**Background**

Hospitals and care homes want emptied rooms disinfected with ultraviolet light between cleaning rounds, without staff pushing a lamp about. A small robot builder makes such machines to order, each for a single customer. It needs a mobile robot that drives itself into a room, disinfects it with UV-C and returns to its charger.

**Goals**

- At least 280 W of lamp power at 254 nm, free of ozone, with no side of the room left in the machine's own shade.
- A 24 V machine that draws about 500 W in use and runs three hours on a charge.
- 1.4 m/s in corridors.
- Charging at the builder's existing dock: two sprung contacts 82 mm above the floor and 202 mm apart, 29 V, 20 A.
- Lamps go out when a person comes within 4 m. The robot stops before it reaches a person in its path. Both functions to ISO 13849-1, PL d.
- One person changes a lamp, filter or battery with hand tools, without taking the lamps' support down.

**Constraints**

- 50 a year. Parts and labour up to EUR 20,000 each; tooling up to EUR 5,000 in all.
- At most 750 mm wide, for doors with 800 mm clear, and 1.65 m high, to stand upright in the delivery van. It turns on the spot within a 1.1 m circle.
- At most 125 kg.
- 1:12 ramps and 10 mm sills, ahead and astern, on floors that may be wet (friction 0.3). It holds on the ramp without power.
- In the van its base is held and a level strap pulls at its top, from any side, with 200 N. Nothing may stay bent.
- Outer surfaces are wiped with disinfectant every day.

**Design reasoning**

**What the rooms ask of the base**

I estimate 119 kg and size the drives for the brief's 125 kg. A 1:12 ramp then asks 125 × 9.81 × 0.083 × 0.1 / 2 = 5.1 N m at each 200 mm wheel. Gathering speed at 0.5 m/s² adds 3.1 N m. The hard cases are the foot of the ramp, where the middle of the robot bridges a hollow, a wet stop, and the strap at the top.

| Choice | Taken | Rejected, at the brief's limits |
|---|---|---|
| Axle | Near mid-length, four casters | 100 mm from the tail: the nose sweeps 2 × √(150² + 760²) = 1.55 m |
| Drive wheels | Sprung | Rigid: they hang 11.5 mm clear at the ramp's foot |
| Wheel shape | Dished over its bearings | Flat: the two motors would overlap by 38 mm |
| Lamps | Eight of 843 mm | Tubes of 1.5 m: 484 + 1,500 + 125 = 2.1 m high |
| Covers | Folded sheet | Thermoformed: nose, tail and hood each need a tool out of EUR 5,000 |

**Turning inside 1.1 m**

The covers are 860 × 650 mm. Square front corners would sweep 2 × √(325² + 445²) = 1,102 mm, just too much, so the nose is chamfered. The rear corners then reach furthest: 2 × √(275² + 415²) = 996 mm.

**Keeping the tyres down**

With front casters on the ramp and the axle at its foot, the frame rises 230/12 × 346/576 = 11.5 mm at the axle. Astern the casters swing round, and it is 276/12 × 300/576 = 12.0 mm. Each wheel therefore sits on a rocker that lets it drop 15 mm and rise 12 mm. The pivot is 140 mm ahead of the axle and 80 mm high, so driving ahead presses the tyre down.

A spring of 1.44 N/mm at the rocker's tail gives 141 N. Free, it is 178 mm long, 5.1 times its mean coil; a much softer one would be longer still, and could buckle. At the tyre that is 141 × 311/140 = 313 N, or about 380 N with the drive's own weight. Braking takes 80/140 = 0.57 of its force off the tyre, so a wet tyre still grips 0.3 × 380 / 1.17 = 97 N. On the level the robot stops from full speed in 1.57² × 125 / (2 × 195) = 0.8 m.

**Two motors across the width**

| At each wheel | Needed | Given |
|---|---|---|
| Torque, ramp and gathering speed | 8.2 N m | 0.64 × 20 × 0.94 = 12 N m rated, 36 peak |
| Holding on the ramp | 5.1 N m | Brake 0.5 × 20 = 10 N m |
| Speed | 1.4 m/s | 3,000 rpm / 20 on 200 mm = 1.57 m/s |
| Outer bearing: 1,000 N on one tyre, 230 N sideways | 1,000 × 28/22 + 230 × 100/22 = 2.3 kN | 6204, about 6.5 kN static |
| Rocker plate, 8 mm, at its 48 mm eye | Twist (1,000 × 41 + 230 × 100) × 3.3 / (48 × 8²) = 69 MPa; sideways bending 230 × 140 × 6 / (48 × 8²) = 63 MPa | S235, which yields at 235 MPa |

A gearmotor with brake and encoder is 210 mm long. With the dished wheel its rocker stands 225 mm from the centre, which leaves 30 mm between the two motors. The wheel runs on its own shaft and bearings, so a plain bought gearbox carries torque only.

**Light on every side**

Seven 40 W lamps would reach 280 W. Eight fill four twin ballasts and give 320 W. They stand on a 220 mm circle round an 85 mm column, with no cage, and at least four are in direct view from any side. A flat bank with a reflector would leave half the room dark until the robot turned.

UV-C attacks most plastics, so the lamps stand in PTFE cups and their leads are PTFE too. The leads rise inside the column.

**The strap at the top**

200 N at the top puts 208 N m into the 6 mm tower plate. Over a 150 mm strip less two bolt holes that is 698 × 108 / (138 × 6²/6) = 91 MPa. A 3 mm plate would see four times as much and yield. The column sees about 15 MPa at its lower screw holes.

**Pieces that need no moulds**

| Family | Material | Process | What it asks of the shape |
|---|---|---|---|
| Rails, bulkheads, floors, slot liner | S235, 2 and 3 mm | Laser, brake, weld | Slots that locate the sheets; clinch nuts pressed in first |
| Caster shelves, lugs, rockers, tower plate | S235, 6 and 8 mm | Laser, tap or mill | Flat blanks |
| Covers, hood | 5052, 2 mm | Laser, brake, weld | Flat facets, reliefs where bends meet |
| Control panel | S235, 2 mm | Laser, brake | Bevels that lie inside the nose |
| Collar, head lid | 5052, 2 mm | Spinning | Round, with rounded corners |
| Shafts, pins | C45 | Turning | Steps from one axis |
| Column, flanges, bearing housings | 6061 | Turning | Bored seats |
| Lenses | Acrylic | Laser | Flat |
| Camera holders | PA12 | Powder printing | Pocket and screw holes in one piece |
| Contacts and their blocks | Copper, acetal | Milling | Open pockets |

Aluminium saves about 0.5 m² × 2 mm × 5,170 kg/m³ = 5 kg on the walls alone. Powder coat takes the daily wiping.

**Keeping people out of light and path**

Four presence sensors in the head, 120 degrees each, overlap all round. Each has two channels into a safety controller, which drops both lamp contactors and the inverter's enable. A safety scanner looks out of a slot in the nose, and its field follows the measured wheel speed. The scanner doesn't look astern, so reversing is held to 0.3 m/s.

**Supply and leads**

I buy the battery, gearmotors, wheels, casters, switchgear, computer, inverter, ballasts, scanner and cameras. The pack holds 25.6 × 100 = 2,560 Wh. Its eight cells of 50 × 160 × 119 mm lie flat in two stacks of four, and take 160 × 238 × 200 mm of a case of 176 × 280 × 215 mm. At the dock's 20 A a full charge takes about five hours. Switchgear stands on two rails, one behind each side cover, with its screws facing out. Motor cables arch over once to follow the rockers. Troughs and wheel arches keep leads off the tyres.

**Assembly and service**

The frame is welded and coated. Drive modules go in from below, then casters, scanner, switchgear and top plate. Column, lamps, ballasts and hood are built and tested aside on the tower plate, and join the base by four M8 screws and two plugs. The battery slides in from the rear, and the covers come last.

For a lamp, lid and keeper come off; the lamp is unplugged, lifted 9 mm, swung out of its cup and drawn down. A side cover off opens the way to a filter. Rear cover, service panel and battery stop off free the battery.

**Check against the brief**

- Lamp power: met, 320 W of ozone-free 254 nm lamps, every side lit.
- 24 V: met. About 500 W for three hours: met by the sum, with the draw still to be measured. To last until the pack has lost a fifth, and still keep a tenth back, takes 500 × 3 / (0.8 × 0.9 × 25.6) = 81 Ah. A pack of 60 Ah would reach 3.07 h only when new and run flat; 100 Ah give 100 × 0.8 × 0.9 × 25.6 / 500 = 3.7 h, for 5 kg more.
- Speed: met, 1.57 m/s, held to 1.4 by the motor controller.
- Dock: contacts met, 82 mm high and 202 mm apart; 29 V and 20 A met, with a 25 A fuse and a diode for 40 V and 40 A; docking accuracy to be tested.
- Lamps out at 4 m: to be tested. The sensors are specified for 5 m, but can't see a person behind furniture or, being passive infrared, one who keeps still. So door units come with the robot, one for each door of a room. Staff search the room, shut the door and free the lamps there; a safety switch drops them when the door opens. The unit's safe signal passes through router, computer and CAN bus to the safety controller, and half a second without it drops the lamps too.
- Stop before a person: astern, missed, as no safety sensor watches the path there; 0.3 m/s limits the blow to 125 × 0.3² / 2 = 6 J. A second safety scanner must watch tail and rear corners. Still to be worked out is a place from which it sees both corners and leaves hatch and battery their way out. Ahead, to be tested. Down a wet ramp, with a tenth for wear, 0.15 s of response and 0.25 m of allowance, 125 kg would need 2.3 m from 1.57 m/s. So speed is held to 1.4 m/s, and the speed monitor trips at 1.45: 1.1 × 1.45² × 125 / (2 × (195 − 102)) + 0.15 × 1.45 + 0.25 = 2.0 m, within a field of 2.1 m.
- PL d: controller and encoders are rated so. The presence sensors aren't specified to it, and must give way to rated ones unless they can be shown to reach it; the whole chain, with the door unit's signal, is still to be assessed.
- Service by one person: met; the battery costs a cover, a panel and its stop, and weighs 20 kg.
- Width: met, 676 of 750 mm over the stop buttons. Height: met, 1,461 of 1,650 mm over the lid's screws. Turning circle: met, 1.0 of 1.1 m.
- Mass: about 119 kg estimated, 115 for the pieces and 4 for the leads; 120 with a second scanner, to be weighed.
- Ramp, driving and holding: met, 8.2 N m against 12 and 5.1 against 10. In the wet it asks 5.1 / 0.1 = 51 N of the 97 N that each tyre grips. Its crest: to be tested. There the wheels rise 11.5 mm. With springs of 2.8 N/mm the tyres would press with 1,080 N, nearly the robot's whole 1,170 N, and it could rock on them. At 1.44 × (311/140)² = 7.1 N/mm they press with 2 × (380 + 7.1 × 11.5) = 920 N, which leaves the casters 250 N. The weight lies about 50 mm behind the axle, so the front ones keep (250 × 346 − 1,170 × 50) / 576 = 49 N, and astern 13 N. The pull uphill can take all of that, and the nose may still lift a little. How far must be worked out, and weight moved ahead if the robot rocks.
- Sills: ahead, a drive wheel at a 10 mm edge needs a friction of √(100² − 90²) / 90 = 0.48, so from rest it fails in the wet. The run-up that carries it over is to be worked out, then tested. Astern, the rear casters bear (1,170 × 350 − 600 × 300) / 613 = 374 N at a 10 mm sill, which pushes back with 0.75 of that: 140 N for each tyre. The tyre then presses with 380 − 0.57 × 140 = 300 N. So the sill needs an estimated friction of 140 / 300 = 0.47, and on a wet floor this is missed. It is the price of the trailing wheel. May it turn and take wet sills nose first, with a run-up? That is for the buyer to say.
- Strap: to be tested. Plate and column hold; the frame's 3 mm tabs under the deck posts are the least certain link, and their bending under 698 / 2 = 349 N at each post, or √(349² + 294²) = 456 N at one when the strap pulls cornerwise, has yet to be calculated.
- Wiping: coated covers; the coat's life under UV-C is to be tested. Alcohol can craze laser-cut acrylic, so lenses and nose plate must be annealed, and tried with the buyer's disinfectant.
- Cost: not costed; parts and labour must be priced against EUR 20,000, and the spinning tools against EUR 5,000. Folded covers, slotted frame sheets and a plain gearbox serve it.

**Next steps**

The model that follows has no rear scanner yet, and doesn't show the door units; all four steps hold up its release.

1. Place the rear scanner.
2. Weigh the robot.
3. Drive it over a ramp's crest.
4. Ask the buyer about the sills.

design.py (build123d, millimetres) builds the pieces and their assembly, and ends with product, the parts list, where each made piece names the folder of its shop programs. Its other words: bodies: what moves as one, the first standing still; joins: how the copies of a body hold; joints: a tree, each at 0 in the pose drawn; stops: copies that meet at the end of a range; couples: gears, screws, belts and cables; rolls: how it runs on the floor; springs: their two ends; cables: drawn only; order: each copy with the way it comes from, and how far; show: about six seconds of the product at work; along: threaded on before the wire is fixed; yearly: how many are made in a year; spec: the ratings, loads, sizes and flows of such a product; drives: what moves each axis; unit: two parts of one bought reducer or screw. Part 1 of 5:

FILE: design.py
"""UV-C disinfection robot: a differential-drive base in folded covers, with a tower of eight bare tubes.

Millimetres and degrees. The origin is on the floor under the drive axle; the nose points to -y, and +x is the robot's left.
"""

from functools import cache
from math import asin, atan2, copysign, cos, degrees, hypot, radians, sin, tan

from build123d import *


SIDES, HANDS = (1, -1), ("left", "right")
CLEAR = {3: 3.4, 4: 4.5, 5: 5.5, 6: 6.6, 8: 9}  # ISO 273 clearance holes
PITCH = {3: 0.5, 4: 0.7, 5: 0.8, 6: 1, 8: 1.25}
LEAD_IN, SUNK_HEAD = 0.5, 2.24  # an ISO 10642 head, in diameters
CLINCH = {3: (4.2, 6.3, 1.5), 4: (5.4, 7.9, 2), 5: (6.4, 8.7, 2)}  # self-clinching nuts: hole, body across, body high
SEAT = {d: sizes[0] for d, sizes in CLINCH.items()}

# ---------------------------------------------------------------- Covers
FRONT_Y, REAR_Y, HALF_W = -445, 415, 325
NOSE_X, NOSE_Y = 150, -314  # the nose chamfers run from the front face to the flanks
TAIL_X, TAIL_Y = 275, 363  # the rear chamfers likewise
SKIRT_Z, SHOULDER_Z, BASE_Z, DECK_Z = 50, 275, 308, 424
BEVEL_IN = 25
BROW_IN, BROW_Z = 10, 288  # front edge of the sloping control panel
SLOT_Z, SLOT_TOP, SLOT_Y = 146, 188, -229  # scanner slot
SPLIT_Z = 140  # seam between the two noses, behind the slot
SEAM_Y = (-140, 190)  # ends of the side covers
SKIN, SEAM, RIP, RELIEF = 2, 1, 0.3, 1  # sheet; gap between covers; root gap of a welded corner; relief where two bends meet
EDGE_BREAK, SHORT_EDGE = 0.3, 30  # on the cut edges of the large sheets that a hand meets; reliefs and screw holes are drawn square
DOOR_GAP, DOOR_SLOT = 2, 3  # all round a side cover and its flank, for the welded frame's +-1; length of its screw slots
LEDGE, LEDGE_Z, LEDGE_PLAY = (284, 22, 5), 203, 1  # behind the upper nose's front wall; it rests in the rails' forks
RECESS = 10  # the side covers' shoulders and the hood's flanks are set in
HOOD_X, HOOD_Y, HOOD_FOOT = 237, (-195, 319), 310
HOOD_Z = DECK_Z - SKIN
HOOD_RIM, RIB_W, RETURN = 45, 32, 22
FLANK_LAP = 14  # a hood flank is welded behind its side cover's shoulder
PANEL_X, PANEL_FOOT_X, PANEL_Y = 207, 277, 305  # dark deck panel
RECESS_R, RECESS_Y = 85, -335  # round opening for the scanner
SCREW_Z, SCREW_OFF, NOSE_SCREW_Z = (64, 162), 12.5, 130
BROW_SCREW_X, BROW_SCREW_U, BROW_SCREW_DOWN = 105, -18, 8
CONTROL_X, TONGUE_X, TONGUE_L = 285, 200, 28
NOSE_PLATE, NOSE_PLATE_V = (144, 86), -64
REAR_PLATE, REAR_PLATE_Z = (208, 114), 144
PLATE_R, PLATE_LAP = 8, 14
HATCH_FRAME, HATCH_OPENING, HATCH_HEEL = (234, 134, 3), (168, 98), -19  # behind the rear plate; below the heel the plate has no backing
MAGNET, MAGNET_AT, GLUE_PLAY = (10, 3), (94, 21), 0.2

# ---------------------------------------------------------------- Lights, cameras, controls
HEAD_LIGHT = ((-86, -18), (86, -13), (86, 19), (-86, -1))  # window, from the nose outward
TAIL_LIGHT = ((-77, -18), (77, -18), (77, 18), (-36, 18), (-48, 1), (-77, 1))
HEAD_LIGHT_Z, TAIL_LIGHT_X, TAIL_LIGHT_Z = 232, 169, 240
SIDE_LIGHT, SIDE_LIGHT_Y, SIDE_LIGHT_Z = (116, 35), (-220, 278), 233
CORNER_LIGHT, CORNER_LIGHT_Z = (38, 45), 237  # on end
LIGHT_BAR, LIGHT_BAR_Z = (256, 9), 219
LIGHTS = {"Head": (172, 38), "Tail": (154, 36), "Side": SIDE_LIGHT, "Corner": CORNER_LIGHT, "Bar": LIGHT_BAR}
LENS_T, LENS_EAR, LENS_LAP, STUD_OFF, MODULE_T, WINDOW_R = 3, 15, 4, 8, 6, 3
STUD_D, STUD_FOOT, STUD_FLANGE, STUD_HOLE, STUD_RECESS, STUD_L, BLOCK_STUD_L = 4, 5.5, 0.8, 6, 1.2, 15, 25  # ISO 13918 weld studs
CAMERA, CAMERA_HOLES, CAMERA_PLUG_X = (90, 25, 25), 45, 35  # depth camera, two M3 at 45
FRONT_WINDOW, FRONT_WINDOW_Z, FRONT_EARS = (116, 30), 249, (66, -8)
REAR_WINDOW, REAR_WINDOW_Z, REAR_EARS = (124, 42), 248, (45, -28)
HOLDER_WALL, HOLDER_PLAY, CAMERA_BACK = 4, 0.5, 2
CONTACT_X, CONTACT_Z, CONTACT_WINDOW, CONTACT_SUNK = 101, 82, (76, 25), 3.5  # a contact lies back in its black block
CONTACT, CONTACT_HOLES, CONTACT_THREAD, CONTACT_PLAY = (68, 17, 12), 40, 7, 0.2
BLOCK, BLOCK_STUDS, BLOCK_BOSS, BLOCK_POCKET, LUG_HOLE = (84, 54, 19), 40, 1, CONTACT[2] + CONTACT_SUNK, 13
CONTACT_BOSS = (12, 5)  # stands through the block, for the lead's lug
RING_TERMINAL, CLINCH_STUD_L = (4.3, 10, 1), 10
LUG_BARREL, LUG_REACH, LUG_TURN = (6, 9), 16, 30  # DIN 46234 4-6: barrel across and long, its mouth from the screw; its lean from upright
EYE_X, EYE_Z, STOP_DOWN = 25, 80, 8
BUTTONS, SWITCHES, SMALL_BUTTONS = (180, -54), (124, -56), (124, -93)  # on the control panel
REAR_BUTTON_X, REAR_LAMP_X, REAR_SOCKET_X = 109, -118, (-153, -217)
# Panel devices: thread, head across, head high, depth behind the face
DEVICES = {"Stop button": (22, 30, 4, 45), "Button": (22, 26, 2.5, 34), "Small button": (19, 22, 2.5, 32), "Key switch": (19, 22, 4, 38),
           "Selector": (19, 22, 4, 34), "Charge lamp": (16, 18, 3, 26), "Service socket": (22, 30, 5, 28), "Docking eye": (8, 11, 1.5, 26),
           "Presence sensor": (16, 20, 2, 28)}
DEVICE_PLAY, BACK_NUT_T = 0.3, 4
# A presence sensor's lens sits in a ball head and looks down; a flat on its thread keeps it so. Together the four see every point under 1.2 m
# from the covers out to 5 m, and not the lamps. Tilt and flat
SENSOR_TILT, SENSOR_CONE, SENSOR_FLAT, SENSOR_LENS = 30, 120, 7.2, (6.2, 4.5, 2)  # flat from the axis; lens: from the ball's middle, radius, rise

# ---------------------------------------------------------------- Frame
WEB, WEB_R, SLOT_PLAY = 3, 3, 0.3
FRAME_Z, FRAME_TOP, HALVING_Z = 56, 303, 180
TAIL_Y_IN = REAR_Y - SKIN - 1  # floor, rails and shelves end here, and back the rear wall
RAIL_X, RAIL_Y = 127, (-400, 382)  # inner face; ends
BULKHEAD_Y, FLANGE_Y, TAB_Y = (-170, 216), (-115, 165), (-86, 168)  # outer faces; free edges of side flanges and top tabs
FLANGE_TOP, WAIST_X, TAB_X = 176, 295, (RAIL_X + WEB + SLOT_PLAY, 285)
WINDOW_Z, CORNER_R = (196, 286), 12
RAIL_WINDOWS = (((-150, -55), (154, 205)), ((60, 195), (154, 205)), ((235, 368), WINDOW_Z))
ARM_TIP, ARM_PRONG, ARM_KNEE, FORK_LEAD = -438, (-431, 216), (-349, 240), 3  # the rail's arm over the scanner slot
PROP_PLAY = 0.5  # behind its knee the arm backs the control panel
SIDE_GATE_X, REAR_GATE_Z, LOW_GATE_Z, BATTERY_GATE_X, CHANNEL_GATE_X = (142, 275), 228, (72, 160), 104, 122
MOTOR_GAP, MOTOR_GAP_Z = 45, 152
FLOOR_X, FLOOR_NOSE = 136, -410
BELLY_SCREW, BELLY_LAP, BELLY_DIP = (112, 57), 12, (12, 7)  # the dip's slopes, and its depth under the drooping motors
SHELF, SHELF_T, SHELF_CORNER = (160, 145), 8, 20
POST_D, POST_X, POST_Y, POST_SPIGOT, POST_THREAD = 20, 177, (-108, 190), 10, 16
TOP_T, TOP_X, TOP_FRONT, TOP_REAR, TOP_SCREW_X = 3, 284, -308, 362, 250  # its edges back the side covers when a stop button is struck
TOP_Z = FRAME_TOP + TOP_T
TOWER_PLATE_T, TOWER_PLATE_EDGE, TOWER_PLATE_BORE, TOWER_PLATE_Z = 6, 18, 80, HOOD_Z - SKIN
LINER_T, LINER_GAP = 2, 1
GUSSET_X = (100, 80)  # the liner's gussets: their inner edge at the foot and at the wall
TROUGH_X, TROUGH_Z, TROUGH_L, TROUGH_WALL = 220, RAIL_WINDOWS[0][1][0], 280, 26
TIE_SLOT, TIE_PITCH = (14, 4), (20, 110)
ARCH, ARCH_X = ((55, 222), (113, 164), (113, 60)), (238, 320)  # wheel arch: (y, z) of eave, knee and foot; its legs' inner and outer edge
ARCH_SCREW = (88, 168)  # y, z

# ---------------------------------------------------------------- Running gear
WHEEL_R, WHEEL_W, TRACK = 100, 50, 540
ROCKER_X, ROCKER_T, ROCKER_R = 225, 8, 47
DROOP, BUMP = 6, 5  # the wheel drops 15 and rises 12; the foot of a 1:12 ramp takes 11.5
PIVOT_Y, PIVOT_Z, PIVOT_D, PIVOT_EYE = -140, 80, 16, 24  # the wheel trails, so that braking ahead can't lift the frame
TUBE_D, TUBE_L, BUSH_D, BUSH_L, BUSH_FLANGE = 30, 80, 20, 20, (26, 2)
LUG_T, LUG_R, LUG_PLAY = 6, 18, 0.5
LUG_ROOT_Z, LUG_SLANT = (57, 150), 30  # its root on the bulkhead; its back's lean from upright
PIN_HEAD, PIN_PLAY, CLIP_GROOVE, CLIP_T, PIN_END = (22, 4), 0.08, 12, 1.3, 4  # DIN 6799 clip
SPRING_Y, SPRING_D, SPRING_WIRE, SPRING_COILS = 171, 38, 2.8, 10  # 1.44 N/mm
SPRING_L, SPRING_FREE = 80, 178  # 141 N; with the drive's weight 380 N at the tyre, and 275 N at full droop
ROCKER_TAIL_Z, PAD_D, PAD_T, PAD_SPIGOT = (108, 128), 44, 6, (30, 12)
BUFFERS = {"Droop buffer": (25, 25, 15), "Bump buffer": (30, 18, 40)}  # across the foot and the tip, long
BRACKET, BRACKET_T, BRACKET_R, BRACKET_HOLES = (60, 64, 55), 6, 6, (18, 40)
DROOP_GAP = 33.5
PILOT_D, MOTOR_SQUARE, MOTOR_PCD, HOUSING_PCD = 50, 60, 70, 78  # 60 mm servo flange
RATIO, GEARBOX_L, MOTOR_L, BRAKE_L, ENCODER_L = 20, 80, 80, 30, 20
BEARING = (20, 47, 14)  # 6204
SPACER_D, SPACER_L, SHOULDER_BORE = 26, 8, 41
HOUSING_D, HOUSING_FLANGE, HOUSING_LIP = 58, (92, 8), 5
CIRCLIP, CIRCLIP_GROOVE = 1.75, (49.5, 1.85)  # DIN 472 47
STUB_D, STUB_L, COLLAR_L, HUB_L, WHEEL_WASHER, SHAFT_THREAD = 14, 28, 6, 28, (32, 4), 20
LOCK_WASHER = (8.7, 13.5, 2.5)  # DIN 25201 wedge pair for M8
SEAT_TIGHT, SLIP = 0.01, 0.02  # k5 under the bearings, g6 under the hubs
WHEEL_KEY, MOTOR_KEY = (6, 22, 3.5), (5, 18, 3)  # DIN 6885 A: width, length, depth in the shaft
# Along the axle, outward from the rocker's inner face
BEARING_AT = (10, 10 + BEARING[2] + SPACER_L)
SEAT_END = BEARING_AT[1] + BEARING[2]
HUB_AT = SEAT_END + SPACER_L
COLLAR_AT = BEARING_AT[0] - COLLAR_L
SHAFT_ENDS = (COLLAR_AT - STUB_L, HUB_AT + HUB_L - 1)
KEYS = ((WHEEL_KEY, BEARING[0], HUB_AT + HUB_L / 2 - 1), (MOTOR_KEY, STUB_D, COLLAR_AT - STUB_L / 2 - 2))
ROCKER_MID = ROCKER_X + ROCKER_T / 2
LUG_IN = TUBE_L / 2 + BUSH_FLANGE[1] + LUG_PLAY
PIN_GRIP = 2 * (LUG_IN + LUG_T) + LUG_PLAY
SPRING_Z = ROCKER_TAIL_Z[1] + PAD_T
CASTER_X, CASTER_OFF, CASTER_H, CASTER_TRAIL, CASTER_R, CASTER_W = 225, 95, 125, 35, 50, 32
CASTER_PLATE, CASTER_HOLES = (100, 80, 4), (80, 60)  # standard top plate
CASTER_Y = (BULKHEAD_Y[0] - CASTER_OFF, BULKHEAD_Y[1] + CASTER_OFF)
SHELF_Z = CASTER_H + SHELF_T

# ---------------------------------------------------------------- Electrics
BATTERY, HANDLE, HANDLE_Z, HANDLE_BAR = (176, 280, 215), (104, 42, 16), 150, 11
PLUG, PLUG_AT, PLUG_POLES, BMS_X = (46, 22, 48), (-13, 189), 22, -75  # two-pole 120 A battery plug
TRAY_T, TRAY_WALL, TRAY_PLAY, TRAY_Y = 2, 25, 1.5, (48, TAIL_Y_IN - HATCH_FRAME[2])
STRAP_W, STRAP_Y, STRAP_FOOT = 40, 245, 28
STRAP_X = BATTERY[0] / 2 + TRAY_PLAY + TRAY_T + 1  # inside of its legs
STOP, STOP_HOLES, STOP_SLOT = (120, 32, 21), (45, 20), 4  # battery stop: width, foot, height; slots
SCANNER, SCANNER_Y, SCANNER_HOLES = (100, 100, 46), -345, 70
SCANNER_Z = SLOT_Z - SCANNER[2]
LEVEL_STUDS = ((70, -375), (-70, -375), (0, -272))
SERVICE_PANEL, SERVICE_Y, SERVICE_HOLES = (170, 31, 130), 377, (72, 19)  # width, foot, height
SWITCH, SWITCH_AT, SWITCH_BOSS, SWITCH_HOLES, SWITCH_GRIP = (68, 68, 44), (44, 146), 56, 54, (10, 52, 26)  # isolator and brake release
DIN, DIN_Y, DIN_Z, DIN_SCREW_X = (330, 35, 7.5), 3, 228, 158  # EN 60715 top-hat rail; 30 free over the units and 29 under them
DIN_DEPTH, DIN_SHOULDER, DIN_HEIGHT, END_STOP = 90, 46, 66, (55, 35)
# Width on the rail, and the columns and tiers of terminals in its top and in its bottom face
DIN_UNITS = {"End stop": (5, 0, 0), "Main breaker": (27, 1, 1), "Minus block": (36, 3, 2), "Fuse block": (64, 4, 1), "Contactor": (54, 3, 2),
             "Precharge resistor": (18, 1, 1), "Charge diode": (36, 2, 1), "Safety controller": (108, 12, 2), "Converter": (36, 4, 2),
             "Power relay": (18, 2, 2)}
# A row behind each side cover, from the rear
DIN_ROWS = (("End stop", "Main breaker", "Minus block", "Charge diode", "Fuse block", "Contactor", "Contactor", "Precharge resistor", "End stop"),
            ("End stop", "Safety controller", "Contactor", "Contactor", "Precharge resistor", "Converter", "Power relay", "End stop"))
TERMINAL_D, TERMINAL_DEPTH, TERMINAL_SCREW = 9, 3, 5
TIERS = ((20, 27), (36, 38))  # a tier's entries, out from the rail; its screws on the shoulders, from the unit's middle
BOARD, BOARD_Y, STANDOFF = (150, 84, 1.6), -365, (4.2, 10)  # self-clinching standoffs M3
BOARD_HOLES = [(s * x, k * y) for x, y, ways in ((70, 37, SIDES), (0, 25, (0,))) for s in ways for k in SIDES]
EDGE_X, EDGE_Y = 67, 35  # the board's keyed sockets stand along its edges; of a pair, the left one comes first
BOARD_SOCKETS = {"Supply": [(-50, EDGE_Y)], "Safety controller": [(-19.5, EDGE_Y)], "Power relay": [(-6.5, EDGE_Y)], "Motor controller": [(50, EDGE_Y)],
                 "Fan": [(s * 33, EDGE_Y) for s in SIDES], "Rear button": [(EDGE_X, 24)], "Charge lamp": [(-EDGE_X, 24)],
                 "Rear lights": [(s * EDGE_X, 12) for s in SIDES], "Computer": [(-EDGE_X, 0)], "Front lights": [(s * EDGE_X, -12) for s in SIDES],
                 "Power button": [(EDGE_X, -24)], "Small button": [(s * 40, -EDGE_Y) for s in SIDES], "Selector": [(55, -EDGE_Y)],
                 "Docking eye": [(s * EYE_X, -EDGE_Y) for s in SIDES], "Sounder": [(10, -EDGE_Y)]}
COMPUTER, DRIVER, ROUTER, SOUNDER = (116, 110, 52), (150, 90, 36), (100, 76, 28), (44, 44, 22)
COMPUTER_AT, DRIVER_AT, ROUTER_AT, SOUNDER_AT = (82, 70), (75, 94), (-40, -280), (72, -280)
INVERTER, INVERTER_Y = (220, 120, 60), 280
BALLAST, BALLAST_Y, BALLAST_Z = (40, 220, 28), 41, (340, 384)
BALLAST_BRACKET, BALLAST_BRACKET_X, BALLAST_BRACKET_HOLES = (248, 26, 98), 89, (100, 16)  # width, foot, height
TOWER_SOCKET, TOWER_SOCKET_AT = (44, 40, 24), (215, 120)
# Keyed round plugs: across the socket, across the plug, long
PLUGS, PLUG_LAP = {"Motor plug": (16, 22, 45), "Motor signal plug": (12, 15, 35), "Mains plug": (22, 32, 50), "Signal plug": (22, 32, 50)}, 6
FAN, FAN_HOLES, FAN_AT, FILTER_T, GUARD_T = (80, 25), 71.5, (215, 40), 8, 2
FILTER_MAT, MAT_TAB, MAT_SQUEEZE = (74, 62, 4), 8, 0.4
EAR, EAR_T, PLUG_H = 14, 2, 8  # mounting flanges and sockets of the bought cases
GROMMET, GROMMET_AT, ANTENNA = (30, 36, 44), ((220, 262), (-220, 262), (0, -215)), (70, 22, 2)
EARTH_AT, HEAD_EARTH = ((150, 300), (262, 160)), Rot(0, 0, 157.5) * Pos(92, 0)  # a stud each for inverter and mains socket; the stud in the head
STANDOFF_DEPTH = 12

# ---------------------------------------------------------------- Tower
TOWER_Y, DRUM_R = 56, 150
COLLAR_H, COLLAR_CHAMFER, SPIN_R = 60, 12, 4
HEAD_Z, HEAD_H, LID_H, LID_CHAMFER = 1334, 125, 14, 9
COLUMN_D, COLUMN_WALL, COLUMN_PLAY = 85, 4, 1
FLANGE_D, FLANGE_T, FLANGE_PCD, CABLE_BORE, SPIGOT_L, CROSS_ROWS = 150, 10, 130, 60, 60, (11, 29)
COLUMN_SEAT = (79, SPIGOT_L + 2)  # bored H7 in each end of the tube
SPIGOT_D = COLUMN_SEAT[0] - 0.04
LAMPS, LAMP_CIRCLE, LAMP_D, LAMP_L, CAP_D, CAP_END = 8, 110, 15, 843, 19, 5  # T5 four-pin lamp
BLIND_CAP_L, PIN_CAP_L = 14, 26
CUP_D, CUP_UP, CUP_POCKET, CUP_SCREWS, CUP_WELL, CUP_FLOOR = 24, 24, 8, 36, 12, 5
GUIDE_BORE, GUIDE_D, GUIDE_LIP, GUIDE_FLARE, SOCKET, SOCKET_NECK = 18.8, 26, (31, 2), 1.5, (22, 24), (8, 3)
KEEPER_T, KEEPER_W, KEEPER_R, KEEPER_PLAY, KEEPER_TURN, KEEPER_FREE = 0.8, 18, 3.2, 0.4, 125, 9  # the leaf spring over each lamp socket
KEEPER_TIP, KEEPER_LEG, KEEPER_STUD, KEEPER_HEEL = -7, 18.5, 27.5, 34  # from the lamp's axis
DISC_T, LAMP_PLATE_T, LAMP_PLATE_R, LEG_R, LID_POST_R = 3, 5, 132, 88, 86
LAMP_PLATE_BORE, LEG_SCREW = 110, (5, 16)
FOOT_HOLE, PANEL_SCREW_R, DECK_SCREW_HOLE = 196, 120, 16  # in hood and deck panel
HANGER_L, RING_T, RING_R, RING_SCREW_R = 40, 6, 135, 141
HEAD_WINDOW, HEAD_WINDOW_Z, SENSOR_Z = (114, 44), 1418, 1420
HEAD_CAMERA_Y, HOLDER_LEG, HOLDER_LEG_AT = 141, 14, (42, -118)
HEAD_FLOOR_Z = HEAD_Z + DISC_T
COLUMN_Z = (TOWER_PLATE_Z + FLANGE_T, HEAD_FLOOR_Z + HANGER_L)
COLLAR_Z = DECK_Z + COLLAR_H
LAMP_PLATE_Z = COLLAR_Z - SKIN  # its upper face
LAMP_Z = COLLAR_Z + CUP_UP - CUP_POCKET
LID_Z = HEAD_Z + HEAD_H - SKIN

UP = (Align.CENTER, Align.CENTER, Align.MIN)
DOWN = (Align.CENTER, Align.CENTER, Align.MAX)
FLIP = Rot(180, 0, 0)


# ================================================================ Ways of building
def facing(origin, outward, across):
    """A place whose z points out of a face."""
    return Plane(origin, x_dir=across, z_dir=outward).location


def upright(x, y, z, outward):
    """A place on a wall: z outward, x level, y up the wall."""
    return facing((x, y, z), outward, Vector(0, 0, 1).cross(Vector(outward)))


def ring(radius, count, start=0):
    return [Rot(0, 0, start + 360 * k / count) * Pos(radius, 0) for k in range(count)]


def grid(dx, dy):
    return [Pos(i * dx / 2, j * dy / 2) for i in SIDES for j in SIDES]


def on(place, spots):
    return [place * spot for spot in spots]


def drill(places, d, depth):
    """Holes into the piece that is being built, down the z of each place."""
    with Locations(*places):
        Cylinder(d / 2, depth, align=DOWN, mode=Mode.SUBTRACT)


def blind_thread(places, d, depth):
    """Blind tapped holes: the thread, three pitches of core hole and the drill's point."""
    core, deep = (d - PITCH[d]) / 2, depth + 3 * PITCH[d]
    drill(places, d, depth)
    drill(places, 2 * core, deep)
    with Locations(*[at * Pos(0, 0, -deep) for at in places]):
        Cone(0, core, core / tan(radians(59)), align=DOWN, mode=Mode.SUBTRACT)


def window(place, size, radius, depth):
    with BuildSketch(Plane(place)) as opening:
        RectangleRounded(*size, radius)
    extrude(opening.sketch, -depth, mode=Mode.SUBTRACT)


def between(across, up):
    """Middle and size of the rectangle between two pairs of limits."""
    return Pos(sum(across) / 2, sum(up) / 2), (abs(across[1] - across[0]), abs(up[1] - up[0]))


def outline(corners, radius=0):
    """A face through corners, which are rounded if a radius is given."""
    turn = sum(a[0] * b[1] - b[0] * a[1] for a, b in zip(corners, [*corners[1:], corners[0]]))
    with BuildSketch() as face:
        Polygon(*(corners if turn > 0 else corners[::-1]), align=None)
        if radius:
            fillet(face.vertices(), radius)
    return face.sketch


def section(*corners):
    """Half the section of a round piece, through (radius, z) corners, to revolve about z."""
    return Plane.XZ * outline(corners)


def mirrored(corners):
    return [(-c[0], *c[1:]) for c in corners]


def both(corners):
    """The corners of the left half, then those of the right half."""
    return [*corners, *mirrored(corners)[::-1]]


def meet(a, b, c):
    """The corner in which three planes meet."""
    (p, q, r), (d, e, f) = zip(*((k.z_dir, k.z_dir.dot(k.origin)) for k in (a, b, c)))
    return tuple((q.cross(r) * d + r.cross(p) * e + p.cross(q) * f) / p.dot(q.cross(r)))


def folded(facets, bends, inside, thick=SKIN, radius=SKIN):
    """Sheet metal from the corners of its outer facets. The pairs in bends are joined by a bend;
    other facets that meet are cut back to a welded corner. The metal lies toward the point inside."""
    # A welded corner is drawn as it leaves the brake, with its root gap and without the bead
    rims, normals = {}, {}
    for name, corners in facets.items():
        rim = [Vector(c) for c in corners]
        normal = sum((a.cross(b) for a, b in zip(rim, rim[1:] + rim[:1])), Vector()).normalized()
        way = 1 if normal.dot(rim[0] - Vector(inside)) > 0 else -1
        rims[name], normals[name] = rim[::way], normal * way

    def edges(rim):
        return list(zip(rim, rim[1:] + rim[:1]))

    def neighbour(name, a, b):
        along = (b - a).normalized()
        for other, rim in rims.items():
            for k, (c, d) in enumerate(edges(rim)):
                in_line = max((c - a).cross(along).length, (d - a).cross(along).length) < 0.01
                if other != name and in_line and min((c - a).dot(along), (b - a).length) - max((d - a).dot(along), 0) > 1:
                    return other, k
        return None, None

    flats, folds = {}, []
    for name, rim in rims.items():
        lines = []
        for k, (a, b) in enumerate(edges(rim)):
            other, its = neighbour(name, a, b)
            half = tan(radians(normals[name].get_angle(normals[other]) / 2)) if other else 0
            bent = (name, other) in bends or (other, name) in bends
            back = (radius + thick) * half if bent else thick * half + RIP / 2 if other else 0
            lines.append((normals[name].cross((b - a).normalized()), back))
            if (name, other) in bends:
                folds.append((name, k, other, its))
        flats[name] = [corner + (m * (s - t * m.dot(n)) + n * (t - s * m.dot(n))) / (1 - m.dot(n) ** 2)
                       for corner, (m, s), (n, t) in zip(rim, lines[-1:] + lines, lines)]
    parts = [Solid.extrude(Face(Wire.make_polygon(flat)), normals[name] * -thick) for name, flat in flats.items()]
    parents = [fold[:2] for fold in folds]
    for name, k, other, its in folds:
        (a, b), (c, d), out = edges(flats[name])[k], edges(flats[other])[its], normals[name]
        along = (b - a).normalized()
        start, end = (RELIEF * ((name, (k + step) % len(flats[name])) in parents) for step in (-1, 1))
        a, b = a + along * max((d - a).dot(along), start), a + along * min((c - a).dot(along), (b - a).length - end)
        strip = Face(Wire.make_polygon([a, b, b - out * thick, a - out * thick]))
        parts.append(Solid.revolve(strip, out.get_angle(normals[other]), Axis(a - out * (radius + thick), along)))
    return parts[0].fuse(*parts[1:], tol=1e-4).clean()


def break_edges(sheet, thick, size):
    """Breaks the cut edges on both faces of the sheet that is being built. The blank is brushed so before it is folded; size 0 gives it as cut."""
    if not size:
        return
    owners = {}
    for face in sheet.faces():
        for edge in face.edges():
            owners.setdefault(edge, []).append(face)
    broad = [face for face in sheet.faces() if face.area > thick * sum(edge.length for edge in face.edges())]
    square = [edge for edge, (a, *b) in owners.items() if b and edge.length > 4 * thick and (a in broad or b[0] in broad)
              and a.normal_at(edge @ 0.5).get_angle(b[0].normal_at(edge @ 0.5)) > 60]
    # On a short edge, and beside a bend's relief, a chamfer has no room to run out: there the break stops short of the ends
    steps = [edge for edge in owners if edge.length < 2 * size]
    stopped = [edge for edge in square if edge.geom_type == GeomType.LINE and (edge.length < SHORT_EDGE or any(edge.distance_to(step) < 2 * thick for step in steps))]
    chamfer([edge for edge in square if edge.length > SHORT_EDGE and edge not in stopped], size)
    cuts = []
    for edge in stopped:
        corners = [edge @ 0 + (edge % 0) * size + face.normal_at(edge @ 0.5) * s * size for s in SIDES for face in owners[edge]]
        cuts.append(Solid.extrude(Face(Wire.make_polygon(corners)), (edge % 0) * (edge.length - 2 * size)))
    if cuts:
        add(cuts, mode=Mode.SUBTRACT)


def strip(corners, thick, radius, width):
    """A strip bent along y, from the (x, z) corners of its middle line."""
    with BuildSketch(Plane.XZ) as bent:
        with BuildLine():
            FilletPolyline(*corners, radius=radius + thick / 2)
            offset(amount=thick / 2, kind=Kind.INTERSECTION)
        make_face()
        for end, before in ((corners[0], corners[1]), (corners[-1], corners[-2])):
            way = (Vector(end) - Vector(before)).normalized()
            with Locations(Vector(end) + way * thick / 2):
                Rectangle(thick, thick, rotation=degrees(atan2(way.Y, way.X)), mode=Mode.SUBTRACT)
    extrude(bent.sketch, width / 2, both=True)


def angle_bracket(size, thick, radius):
    """A bracket of one fold, from its width, foot and height. Its back lies on x = 0, its underside on z = 0."""
    (width, foot, height), middle = size, thick / 2
    strip([(foot, middle), (middle, middle), (middle, height)], thick, radius, width)


def paired(facets):
    """The left facets and their mirror images, named with +1 and -1."""
    return {(name, s): corners if s > 0 else mirrored(corners) for name, corners in facets.items() for s in SIDES}


# ================================================================ Faces of the base, and what sits on them
RISE, TOP_W = BASE_Z - SHOULDER_Z, HALF_W - BEVEL_IN
SIDE_Y, SIDE_SHOULDER_Z = sum(SEAM_Y) / 2, SHOULDER_Z - RECESS * RISE / BEVEL_IN
FRONT, REAR = upright(0, FRONT_Y, 0, (0, -1, 0)), upright(0, REAR_Y, 0, (0, 1, 0))
FLANK = {s: upright(s * HALF_W, 0, 0, (s, 0, 0)) for s in SIDES}
CHEEK = {s: upright(s * (NOSE_X + HALF_W) / 2, (NOSE_Y + FRONT_Y) / 2, 0, (s * (NOSE_Y - FRONT_Y), NOSE_X - HALF_W, 0)) for s in SIDES}
CORNER = {s: upright(s * (TAIL_X + HALF_W) / 2, (TAIL_Y + REAR_Y) / 2, 0, (s * (REAR_Y - TAIL_Y), HALF_W - TAIL_X, 0)) for s in SIDES}
REAR_BEVEL = upright(0, REAR_Y - BEVEL_IN / 2, SHOULDER_Z + RISE / 2, (0, RISE, BEVEL_IN))
SHOULDER = {s: upright(s * (HALF_W - (BEVEL_IN + RECESS) / 2), SIDE_Y, (SIDE_SHOULDER_Z + BASE_Z) / 2, (s * RISE, 0, BEVEL_IN)) for s in SIDES}
CONTROLS = upright(0, NOSE_Y, BASE_Z, (0, BROW_Z - BASE_Z, NOSE_Y - FRONT_Y - BROW_IN))
BROW = upright(0, FRONT_Y + BROW_IN, BROW_Z, (0, SHOULDER_Z - BROW_Z, BROW_IN))
CHEEK_NORMAL = Vector(HALF_W - NOSE_X, NOSE_Y - FRONT_Y, 0).cross(Vector(-BEVEL_IN, 0, RISE))
BROW_CORNER = meet(Plane(BROW), Plane(CONTROLS), Plane((HALF_W, NOSE_Y, SHOULDER_Z), z_dir=CHEEK_NORMAL))
CHEEK_BEVEL = {s: upright(s * (BROW_CORNER[0] + TOP_W) / 2, (BROW_CORNER[1] + NOSE_Y) / 2, (BROW_Z + BASE_Z) / 2,
                          (s * CHEEK_NORMAL.X, CHEEK_NORMAL.Y, CHEEK_NORMAL.Z)) for s in SIDES}
TAIL_TOP = [meet(Plane(CORNER[1]).offset(-BEVEL_IN), Plane(wall).offset(-BEVEL_IN), Plane.XY.offset(BASE_Z)) for wall in (REAR, FLANK[1])]
WITHIN = (0, 0, 100)
INSIDE = Pos(0, 0, -SKIN) * FLIP  # from a place on a cover to its inner face


def flank(s, y, z):
    return FLANK[s] * Pos(s * y, z)


LOWER_NOSE_SCREWS = [flank(s, SEAM_Y[0] - SCREW_OFF, z) for s in SIDES for z in (SCREW_Z[0], NOSE_SCREW_Z)]
UPPER_NOSE_SCREWS = [flank(s, SEAM_Y[0] - SCREW_OFF, SCREW_Z[1]) for s in SIDES]
SIDE_SCREWS = [flank(s, y, z) for s in SIDES for y in (SEAM_Y[0] + SCREW_OFF, SEAM_Y[1] - SCREW_OFF) for z in SCREW_Z]
REAR_SCREWS = [flank(s, SEAM_Y[1] + SCREW_OFF, z) for s in SIDES for z in SCREW_Z]
COVER_SCREWS = LOWER_NOSE_SCREWS + UPPER_NOSE_SCREWS + REAR_SCREWS + SIDE_SCREWS
BROW_SCREWS = [*(BROW * Pos(s * BROW_SCREW_X, -BROW_SCREW_DOWN) for s in SIDES), *(CHEEK_BEVEL[s] * Pos(s * BROW_SCREW_U, -BROW_SCREW_DOWN - 3) for s in SIDES)]
LIGHT_AT = {"Head": [CHEEK[s] * Pos(0, HEAD_LIGHT_Z) for s in SIDES], "Bar": [FRONT * Pos(0, LIGHT_BAR_Z)],
            "Side": [flank(s, y, SIDE_LIGHT_Z) for y in SIDE_LIGHT_Y for s in SIDES],
            "Corner": [CORNER[s] * Pos(0, CORNER_LIGHT_Z) * Rot(0, 0, 90) for s in SIDES], "Tail": [REAR * Pos(-s * TAIL_LIGHT_X, TAIL_LIGHT_Z) for s in SIDES]}
FRONT_CAMERA, REAR_CAMERA = FRONT * Pos(0, FRONT_WINDOW_Z), REAR * Pos(0, REAR_WINDOW_Z)
HATCH = REAR * Pos(0, REAR_PLATE_Z)
CONTACTS = [FRONT * Pos(s * CONTACT_X, CONTACT_Z) for s in SIDES]
TOWER = Pos(0, TOWER_Y)
DEVICE_AT = {"Stop button": [SHOULDER[s] * Pos(0, -STOP_DOWN) for s in SIDES],
             "Button": [*(CONTROLS * Pos(s * BUTTONS[0], BUTTONS[1]) for s in SIDES), REAR_BEVEL * Pos(-REAR_BUTTON_X, 0)],
             "Small button": [CONTROLS * Pos(s * SMALL_BUTTONS[0], SMALL_BUTTONS[1]) for s in SIDES],
             "Key switch": [CONTROLS * Pos(-SWITCHES[0], SWITCHES[1])], "Selector": [CONTROLS * Pos(*SWITCHES)],
             "Charge lamp": [REAR_BEVEL * Pos(-REAR_LAMP_X, 0)], "Service socket": [REAR_BEVEL * Pos(-x, 0) for x in REAR_SOCKET_X],
             "Docking eye": [FRONT * Pos(s * EYE_X, EYE_Z) for s in SIDES],
             "Presence sensor": [TOWER * at * upright(0, 0, SENSOR_Z, (1, 0, 0)) for at in ring(DRUM_R, 4, 45)]}
POSTS = [Pos(s * POST_X, y) for y in POST_Y for s in SIDES]
FLANGE_BOLTS = ring(FLANGE_PCD / 2, 6)
LEGS, LID_POSTS, RING_SCREWS = ring(LEG_R, 4, 22.5), ring(LID_POST_R, 4, 22.5), ring(RING_SCREW_R, 4, 67.5)
LAMP_AT, PANEL_SCREWS = ring(LAMP_CIRCLE, LAMPS), ring(PANEL_SCREW_R, 4, 45)
KEEPERS = [at * Rot(0, 0, KEEPER_TURN) for at in LAMP_AT]
KEEPER_STUDS = [at * Pos(KEEPER_STUD, 0) for at in KEEPERS]
CUP_SCREW_AT = [at * Pos(0, s * CUP_SCREWS / 2) for at in LAMP_AT for s in SIDES]
HOLDER_LEGS = [Pos(s * HOLDER_LEG_AT[0], HOLDER_LEG_AT[1]) for s in SIDES]
HEAD_WAYS = (Rot(0, 0, 0), Rot(0, 0, 180))


def device_holes(name, which=slice(None)):
    drill(DEVICE_AT[name][which], DEVICES[name][0] + DEVICE_PLAY, SKIN)


def deck_holes(z):
    """The holes that deck panel and hood share. The tower's foot and the deck screws pass through, and bear on the bare tower plate."""
    top = Pos(0, 0, z)
    drill([top * TOWER], FOOT_HOLE, SKIN)
    drill(on(top * TOWER, PANEL_SCREWS), CLEAR[5], SKIN)
    drill(on(top, POSTS), DECK_SCREW_HOLE, SKIN)


# ================================================================ Covers: 2 mm sheet, folded, the corners welded and dressed
@cache
def make_lower_nose(edge_break=EDGE_BREAK):
    plan = [(NOSE_X, FRONT_Y), (HALF_W, NOSE_Y), (HALF_W, SLOT_Y)]
    end = SEAM_Y[0] - SEAM / 2
    facets = {"top": both([(*p, SLOT_Z) for p in plan]), "front": both([(*plan[0], SLOT_Z), (*plan[0], SKIRT_Z)]), **paired({
        "cheek": [(*plan[0], SLOT_Z), (*plan[1], SLOT_Z), (*plan[1], SKIRT_Z), (*plan[0], SKIRT_Z)],
        "flank": [(HALF_W, y, z) for y, z in ((NOSE_Y, SLOT_Z), (SLOT_Y, SLOT_Z), (SLOT_Y, SPLIT_Z), (end, SPLIT_Z), (end, SKIRT_Z), (NOSE_Y, SKIRT_Z))]})}
    with BuildPart() as nose:
        add(folded(facets, [("top", name) for name in facets], WITHIN))
        with BuildSketch(Plane.XY.offset(SLOT_Z)):
            SlotCenterPoint((0, SLOT_Y), (0, RECESS_Y), 2 * RECESS_R)
        extrude(amount=-SKIN, mode=Mode.SUBTRACT)
        with BuildSketch(*CONTACTS):
            SlotOverall(*CONTACT_WINDOW)
        extrude(amount=-SKIN, mode=Mode.SUBTRACT)
        device_holes("Docking eye")
        drill(LOWER_NOSE_SCREWS, CLEAR[5], SKIN)
        break_edges(nose, SKIN, edge_break)
    return nose.part


@cache
def make_upper_nose(edge_break=EDGE_BREAK):
    front, side, end, heel = (NOSE_X, FRONT_Y), (HALF_W, NOSE_Y), SEAM_Y[0] - SEAM / 2, SLOT_Y + SEAM
    facets = {"front": both([(*front, SLOT_TOP), (*front, SHOULDER_Z)]), "brow": both([(*front, SHOULDER_Z), BROW_CORNER]), **paired({
        "cheek": [(*front, SLOT_TOP), (*side, SLOT_TOP), (*side, SHOULDER_Z), (*front, SHOULDER_Z)],
        "cheek bevel": [(*front, SHOULDER_Z), (*side, SHOULDER_Z), (TOP_W, NOSE_Y, BASE_Z), BROW_CORNER],
        "flank": [(HALF_W, y, z) for y, z in ((NOSE_Y, SLOT_TOP), (heel, SLOT_TOP), (heel, SPLIT_Z + SEAM), (end, SPLIT_Z + SEAM), (end, SHOULDER_Z),
            (NOSE_Y, SHOULDER_Z))],
        "shoulder": [(*side, SHOULDER_Z), (HALF_W, end, SHOULDER_Z), (TOP_W, end, BASE_Z), (TOP_W, NOSE_Y, BASE_Z)]})}
    bends = [("front", "brow"), *(pair for s in SIDES for pair in (
        ("front", ("cheek", s)), (("cheek", s), ("flank", s)), (("cheek", s), ("cheek bevel", s)), (("flank", s), ("shoulder", s))))]
    with BuildPart() as nose:
        add(folded(facets, bends, WITHIN))
        for at, corners in zip(LIGHT_AT["Head"], (HEAD_LIGHT, mirrored(HEAD_LIGHT))):
            extrude(Plane(at) * outline(corners, 2 * WINDOW_R), -SKIN, mode=Mode.SUBTRACT)
        for at in LIGHT_AT["Side"][:2]:
            window(at, SIDE_LIGHT, WINDOW_R, SKIN)
        window(LIGHT_AT["Bar"][0], LIGHT_BAR, WINDOW_R, SKIN)
        window(FRONT_CAMERA, FRONT_WINDOW, WINDOW_R, SKIN)
        drill([FRONT_CAMERA * Pos(s * FRONT_EARS[0], FRONT_EARS[1]) for s in SIDES], CLEAR[4], SKIN)
        drill(BROW_SCREWS, CLEAR[3], SKIN)
        drill(UPPER_NOSE_SCREWS, CLEAR[5], SKIN)
        break_edges(nose, SKIN, edge_break)
    return nose.part


@cache
def make_nose_ledge():
    """Welded edge-on behind the upper nose's front wall. It slides into the forks of both rails, which carry the nose's front"""
    with BuildPart() as ledge:
        with BuildSketch():
            Rectangle(*LEDGE[:2], align=(Align.CENTER, Align.MIN))
            fillet(vertices().group_by(Axis.Y)[-1], WINDOW_R)
        extrude(amount=LEDGE[2])
    return ledge.part


@cache
def make_control_panel(edge_break=EDGE_BREAK):
    """Lies inside the upper nose's bevels; its tongue slides in between the hood's foot and the top plate."""
    top, brow, cheek = Plane(CONTROLS), Plane(BROW).offset(-SKIN), Plane(CHEEK_BEVEL[1]).offset(-SKIN)
    end, hem = Plane.YZ.offset(CONTROL_X), Plane.XY.offset(SHOULDER_Z + 1)
    tip, corner, low = meet(top, cheek, end), meet(top, brow, cheek), meet(hem, brow, cheek)
    facets = {"top": both([corner, tip, (CONTROL_X, NOSE_Y, BASE_Z)]), "brow": both([corner, low]),
              "tongue": both([(TONGUE_X, NOSE_Y, BASE_Z), (TONGUE_X, NOSE_Y + TONGUE_L, BASE_Z)]),
              **paired({"cheek": [corner, tip, meet(Plane.XY.offset(BROW_Z), cheek, end), low]})}
    with BuildPart() as panel:
        add(folded(facets, [("top", name) for name in facets], WITHIN))
        for name in ("Small button", "Key switch", "Selector"):
            device_holes(name)
        device_holes("Button", slice(2))
        window(CONTROLS * Pos(0, NOSE_PLATE_V), [v - 2 * PLATE_LAP for v in NOSE_PLATE], PLATE_R, SKIN)  # radio window
        drill(BROW_SCREWS, SEAT[3], 2 * SKIN)
        break_edges(panel, SKIN, edge_break)
    return panel.part


@cache
def make_side_cover(edge_break=EDGE_BREAK):
    """The left one; the right one is the same, turned about the middle of its length."""
    ends = (SEAM_Y[0] - SEAM / 2 + DOOR_GAP, SEAM_Y[1] + SEAM / 2 - DOOR_GAP)
    skirt, knee, top = ([(x, y, z) for y in ends] for x, z in ((HALF_W, SKIRT_Z), (HALF_W, SIDE_SHOULDER_Z), (TOP_W - RECESS, BASE_Z)))
    with BuildPart() as cover:
        add(folded({"flank": skirt + knee[::-1], "shoulder": knee + top[::-1]}, [("flank", "shoulder")], WITHIN))
        device_holes("Stop button", slice(1))
        with BuildSketch(*SIDE_SCREWS[:4]):
            SlotCenterToCenter(DOOR_SLOT, CLEAR[5])
        extrude(amount=-SKIN, mode=Mode.SUBTRACT)
        break_edges(cover, SKIN, edge_break)
    return cover.part


@cache
def make_rear_cover(edge_break=EDGE_BREAK):
    back, side, end = (TAIL_X, REAR_Y), (HALF_W, TAIL_Y), SEAM_Y[1] + SEAM / 2
    facets = {"rear": both([(*back, SKIRT_Z), (*back, SHOULDER_Z)]), "bevel": both([(*back, SHOULDER_Z), TAIL_TOP[0]]), **paired({
        "corner": [(*back, SKIRT_Z), (*side, SKIRT_Z), (*side, SHOULDER_Z), (*back, SHOULDER_Z)],
        "corner bevel": [(*back, SHOULDER_Z), (*side, SHOULDER_Z), TAIL_TOP[1], TAIL_TOP[0]],
        "flank": [(*side, SKIRT_Z), (HALF_W, end, SKIRT_Z), (HALF_W, end, SHOULDER_Z), (*side, SHOULDER_Z)],
        "shoulder": [(*side, SHOULDER_Z), (HALF_W, end, SHOULDER_Z), (TOP_W, end, BASE_Z), TAIL_TOP[1]]})}
    bends = [("rear", "bevel"), *(pair for s in SIDES for pair in (
        ("rear", ("corner", s)), (("corner", s), ("flank", s)), (("corner", s), ("corner bevel", s)), (("flank", s), ("shoulder", s))))]
    with BuildPart() as cover:
        add(folded(facets, bends, WITHIN))
        for at, corners in zip(LIGHT_AT["Tail"], (mirrored(TAIL_LIGHT), TAIL_LIGHT)):
            extrude(Plane(at) * outline(corners, WINDOW_R), -SKIN, mode=Mode.SUBTRACT)
        for at in LIGHT_AT["Side"][2:]:
            window(at, SIDE_LIGHT, WINDOW_R, SKIN)
        for at in LIGHT_AT["Corner"]:
            window(at, CORNER_LIGHT, WINDOW_R, SKIN)
        window(REAR_CAMERA, REAR_WINDOW, PLATE_R, SKIN)
        window(HATCH, [v + SEAM for v in REAR_PLATE], PLATE_R + SEAM / 2, SKIN)
        device_holes("Button", slice(2, 3))
        device_holes("Charge lamp")
        device_holes("Service socket")
        drill(REAR_SCREWS, CLEAR[5], SKIN)
        break_edges(cover, SKIN, edge_break)
    return cover.part


HOOD_SLOPE = upright(0, NOSE_Y, HOOD_FOOT, (0, HOOD_FOOT - HOOD_Z, HOOD_Y[0] - NOSE_Y))
HOOD_SLOPE_L = hypot(HOOD_Z - HOOD_FOOT, HOOD_Y[0] - NOSE_Y)
HOOD_LEAN = (TOP_W - HOOD_X) / (HOOD_Z - HOOD_FOOT)


@cache
def make_hood(edge_break=EDGE_BREAK):
    """One blank, open at each side between its ribs."""
    (front, rear), (a, b), inner = HOOD_Y, SEAM_Y, HOOD_X - RECESS
    back, side = ((x, y, HOOD_FOOT) for x, y, _ in TAIL_TOP)
    brow, nape, toe = (HOOD_X, front, HOOD_Z), (HOOD_X, rear, HOOD_Z), (TOP_W, NOSE_Y, HOOD_FOOT)
    facets = {"top": both([brow, (HOOD_X, a, HOOD_Z), (inner, a, HOOD_Z), (inner, b, HOOD_Z), (HOOD_X, b, HOOD_Z), nape]),
              "slope": both([brow, toe]), "rear": both([nape, back]), **paired({
        "cheek": [toe, brow, (HOOD_X, a, HOOD_Z), (TOP_W, a, HOOD_FOOT)],
        "haunch": [(HOOD_X, b, HOOD_Z), nape, side, (TOP_W, b, HOOD_FOOT)], "corner": [nape, back, side]})}
    bends = [("top", "slope"), ("top", "rear"), *(pair for s in SIDES for pair in (
        ("slope", ("cheek", s)), ("top", ("haunch", s)), ("rear", ("corner", s))))]
    with BuildPart() as hood:
        add(folded(facets, bends, WITHIN))
        window(HOOD_SLOPE * Pos(0, HOOD_SLOPE_L / 2), (2 * (HOOD_X - HOOD_RIM), HOOD_SLOPE_L - 2 * RETURN), CORNER_R, SKIN)
        deck_holes(HOOD_Z)
        break_edges(hood, SKIN, edge_break)
    return hood.part


@cache
def make_hood_rib():
    """Closes the step at each end of a set-in flank. Drawn as (x, z) of the left side."""
    top, foot = HOOD_Z - SKIN, HOOD_FOOT
    edge = HOOD_X + SKIN * HOOD_LEAN
    with BuildPart() as rib:
        extrude(outline([(edge, top), (edge - RIB_W, top), (TOP_W - RIB_W, foot), (TOP_W, foot)]), SKIN)
    return rib.part


@cache
def make_hood_flank(edge_break=EDGE_BREAK):
    """Set in between the ribs. It comes off with its side cover, and so opens the way to filter, ballasts and tower plugs; its lip passes under the hood."""
    lap, lip = Plane(SHOULDER[1]).offset(-1.5 * SKIN), TOWER_PLATE_Z - DOOR_GAP - SKIN / 2
    foot, knee = (meet(lap, Plane.XY.offset(z), Plane.XZ)[::2] for z in (BASE_Z - FLANK_LAP, BASE_Z - SKIN / 2))
    with BuildPart() as flank_sheet:
        strip([foot, knee, (HOOD_X - RECESS, lip), (POST_X + TOWER_PLATE_EDGE + 2 * DOOR_GAP, lip)], SKIN, SKIN,
              SEAM_Y[1] - SEAM_Y[0] - 2 * (SKIN + DOOR_GAP))
        break_edges(flank_sheet, SKIN, edge_break)
    return flank_sheet.part

@cache
def make_deck_panel(edge_break=EDGE_BREAK):
    slope = Plane(HOOD_SLOPE).offset(SKIN)
    knee = meet(slope, Plane.XY.offset(DECK_Z), Plane.YZ.offset(PANEL_X))
    toe = tuple(slope.from_local_coords((PANEL_FOOT_X, 0)))
    with BuildPart() as panel:
        add(folded({"top": both([knee, (PANEL_X, PANEL_Y, DECK_Z)]), "slope": both([knee, toe])}, [("top", "slope")], WITHIN))
        deck_holes(DECK_Z)
        break_edges(panel, SKIN, edge_break)
    return panel.part


@cache
def make_black_plate(size):
    with BuildPart() as plate:
        with BuildSketch():
            RectangleRounded(*size, PLATE_R)
        extrude(amount=SKIN)
    return plate.part


def make_nose_plate():
    """Acrylic, taped over the radio window."""
    return make_black_plate(NOSE_PLATE)


def make_rear_plate():
    """The hatch over isolator and brake release: steel, on two magnets. A push on its lower edge tips it out."""
    return make_black_plate(REAR_PLATE)


MAGNETS = [Pos(s * MAGNET_AT[0], MAGNET_AT[1]) for s in SIDES]


@cache
def make_hatch_frame():
    """Welded behind the rear wall, which it stiffens round the hatch"""
    x, low = (REAR_PLATE[0] + SEAM) / 2, -(REAR_PLATE[1] + SEAM) / 2
    inner, high = (v / 2 for v in HATCH_OPENING)
    with BuildPart() as frame:
        with BuildSketch():
            RectangleRounded(*HATCH_FRAME[:2], PLATE_R)
            add(outline(both([(x, low), (x, HATCH_HEEL), (inner, HATCH_HEEL), (inner, high)]), WINDOW_R), mode=Mode.SUBTRACT)
        extrude(amount=-HATCH_FRAME[2])
        drill(MAGNETS, MAGNET[0] + GLUE_PLAY, HATCH_FRAME[2])
    return frame.part


def light_studs(kind):
    return [Pos(s * (LIGHTS[kind][0] / 2 + STUD_OFF), 0) for s in SIDES]


@cache
def make_lens(kind):
    """Lies behind its window, on two weld studs."""
    length, height = LIGHTS[kind]
    with BuildPart() as lens:
        with BuildSketch():
            RectangleRounded(length + 2 * LENS_EAR, height + 2 * LENS_LAP, WINDOW_R)
        extrude(amount=LENS_T)
        drill(on(Pos(0, 0, LENS_T), light_studs(kind)), STUD_HOLE, LENS_T)
    return lens.part


def make_head_lens():
    return make_lens("Head")


def make_tail_lens():
    return make_lens("Tail")


def make_side_lens():
    return make_lens("Side")


def make_corner_lens():
    return make_lens("Corner")


def make_bar_lens():
    return make_lens("Bar")


def camera_pocket(face, reach):
    """The seat of a depth camera whose glass lies at face: pocket, two M3 holes at 45 and the way for its plug."""
    back = face * Pos(0, 0, -CAMERA[2])
    with BuildSketch(Plane(back)) as pocket:
        SlotOverall(CAMERA[0] + 2 * HOLDER_PLAY, CAMERA[1] + 2 * HOLDER_PLAY)
    extrude(pocket.sketch, CAMERA[2] + reach, mode=Mode.SUBTRACT)
    drill([back * Pos(s * CAMERA_HOLES / 2, 0) for s in SIDES], CLEAR[3], HOLDER_WALL)
    drill([back * Pos(CAMERA_PLUG_X, 0)], 12, HOLDER_WALL)


def stud_holes(places, depth):
    """Clearance holes for weld studs, with a recess for each one's foot."""
    drill(places, CLEAR[STUD_D], depth)
    drill(places, STUD_HOLE, STUD_RECESS)


def bezel(size, radius):
    """The face that fills a camera window, and the cradle behind it."""
    with BuildSketch() as face:
        RectangleRounded(size[0] - 2 * HOLDER_PLAY, size[1] - 2 * HOLDER_PLAY, radius)
    extrude(face.sketch, -SKIN - HOLDER_WALL)
    with BuildSketch(Plane.XY.offset(-SKIN)) as cradle:
        SlotOverall(CAMERA[0] + 2 * HOLDER_WALL, CAMERA[1] + 2 * HOLDER_WALL)
    extrude(cradle.sketch, SKIN - CAMERA_BACK - CAMERA[2] - HOLDER_WALL)


FRONT_EAR_AT = [Pos(s * FRONT_EARS[0], FRONT_EARS[1], -SKIN) for s in SIDES]
REAR_EAR_AT = [Pos(s * REAR_EARS[0], REAR_EARS[1], -SKIN) for s in SIDES]


@cache
def make_front_camera_holder():
    with BuildPart() as holder:
        bezel(FRONT_WINDOW, WINDOW_R)
        with BuildSketch(Plane.XY.offset(-SKIN)):
            RectangleRounded(2 * FRONT_EARS[0] + 14, FRONT_WINDOW[1] + 2, WINDOW_R)
        extrude(amount=-2 * HOLDER_WALL)
        camera_pocket(Pos(0, 0, -CAMERA_BACK), CAMERA_BACK)
        drill(FRONT_EAR_AT, 5, 2 * HOLDER_WALL)  # heat-set inserts M4
    return holder.part


@cache
def make_rear_camera_holder():
    with BuildPart() as holder:
        bezel(REAR_WINDOW, PLATE_R)
        place, size = between((-REAR_WINDOW[0] / 2 - 3, REAR_WINDOW[0] / 2 + 3), (REAR_EARS[1] - 7, REAR_WINDOW[1] / 2 + 2))
        with BuildSketch(Plane(Pos(0, 0, -SKIN) * place)):
            RectangleRounded(*size, WINDOW_R)
        extrude(amount=-HOLDER_WALL)
        camera_pocket(Pos(0, 0, -CAMERA_BACK), CAMERA_BACK)
        stud_holes(REAR_EAR_AT, HOLDER_WALL)
    return holder.part


CONTACT_SCREWS = [Pos(s * CONTACT_HOLES / 2, 0) for s in SIDES]
BLOCK_STUD_AT = [Pos(0, s * BLOCK_STUDS / 2) for s in SIDES]


@cache
def make_contact_block():
    """Keeps a docking contact off the nose; z = 0 lies on the cover's inner face."""
    with BuildPart() as block:
        with BuildSketch():
            RectangleRounded(*BLOCK[:2], WINDOW_R)
        extrude(amount=-BLOCK[2])
        with BuildSketch():
            SlotOverall(CONTACT_WINDOW[0] - 2 * HOLDER_PLAY, CONTACT_WINDOW[1] - 2 * HOLDER_PLAY)
        extrude(amount=BLOCK_BOSS)
        with BuildSketch(Plane.XY.offset(BLOCK_BOSS)):
            SlotOverall(CONTACT[0] + CONTACT_PLAY, CONTACT[1] + CONTACT_PLAY)
        extrude(amount=-BLOCK_POCKET, mode=Mode.SUBTRACT)
        drill(CONTACT_SCREWS, CLEAR[4], BLOCK[2])
        drill([Pos()], LUG_HOLE, BLOCK[2])  # for the contact's boss
        stud_holes(BLOCK_STUD_AT, BLOCK[2])
    return block.part


@cache
def make_docking_contact():
    """z = 0 is its back, which takes the screws. The lead's lug lies on its boss, clear of the block."""
    with BuildPart() as contact:
        with BuildSketch():
            SlotOverall(*CONTACT[:2])
        extrude(amount=-CONTACT[2])
        Cylinder(CONTACT_BOSS[0] / 2, CONTACT_BOSS[1], align=UP)
        blind_thread([Pos(0, 0, CONTACT_BOSS[1]), *CONTACT_SCREWS], 4, CONTACT_THREAD)
    return contact.part


# ================================================================ Tower
def pan(height, bevel, inset=0):
    """Half the section of a spun pan that opens upward, with the inside of its floor on z = 0."""
    floor, wall, corner = inset - SKIN, DRUM_R - inset, bevel - inset * (1 - tan(radians(22.5)))
    with BuildSketch(Plane.XZ) as half:
        Polygon((0, floor), (wall - corner, floor), (wall, floor + corner), (wall, height - SKIN), (0, height - SKIN), align=None)
        fillet([v for v in half.vertices() if v.X > 1 and v.Y < floor + corner + 0.1], SPIN_R + SKIN - inset)
    return half.sketch


@cache
def make_collar():
    with BuildPart() as collar:
        revolve(pan(COLLAR_H, COLLAR_CHAMFER), Axis.Z)
        revolve(pan(COLLAR_H, COLLAR_CHAMFER, SKIN), Axis.Z, mode=Mode.SUBTRACT)
        drill([Pos()], COLUMN_D + COLUMN_PLAY, SKIN)
        drill(LAMP_AT, CUP_D + 0.5, SKIN)
        drill(CUP_SCREW_AT, CLEAR[3], SKIN)
    return collar.part


@cache
def make_head_lid():
    with BuildPart() as lid:
        revolve(pan(LID_H, LID_CHAMFER), Axis.Z)
        revolve(pan(LID_H, LID_CHAMFER, SKIN), Axis.Z, mode=Mode.SUBTRACT)
        drill([FLIP * at * FLIP for at in LID_POSTS], CLEAR[4], SKIN)
    return lid.part


WINDOW_ANGLE = 2 * degrees(asin(HEAD_WINDOW[0] / 2 / (DRUM_R - SKIN / 2)))
SENSOR_HOLE = (DEVICES["Presence sensor"][0] + DEVICE_PLAY, SENSOR_FLAT + DEVICE_PLAY / 2)  # across, and up to its flat


@cache
def make_head_drum(edge_break=EDGE_BREAK):
    """Rolled, with a butt weld on its left side."""
    low, high = (HEAD_WINDOW_Z - HEAD_Z + k * HEAD_WINDOW[1] / 2 for k in (-1, 1))
    with BuildPart() as drum:
        Cylinder(DRUM_R, HEAD_H - LID_H, align=UP)
        Cylinder(DRUM_R - SKIN, HEAD_H - LID_H, align=UP, mode=Mode.SUBTRACT)
        for middle in (90, 270):
            opening = section((DRUM_R - 2 * SKIN, low), (DRUM_R + SKIN, low), (DRUM_R + SKIN, high), (DRUM_R - 2 * SKIN, high))
            revolve(Rot(0, 0, middle - WINDOW_ANGLE / 2) * opening, Axis.Z, WINDOW_ANGLE, mode=Mode.SUBTRACT)
        with BuildSketch(*on(Pos(0, -TOWER_Y, -HEAD_Z), DEVICE_AT["Presence sensor"])):
            Circle(SENSOR_HOLE[0] / 2)
            split(bisect_by=Plane.XZ.offset(-SENSOR_HOLE[1]))
        extrude(amount=-2 * SKIN, mode=Mode.SUBTRACT)
        break_edges(drum, SKIN, edge_break)
    return drum.part
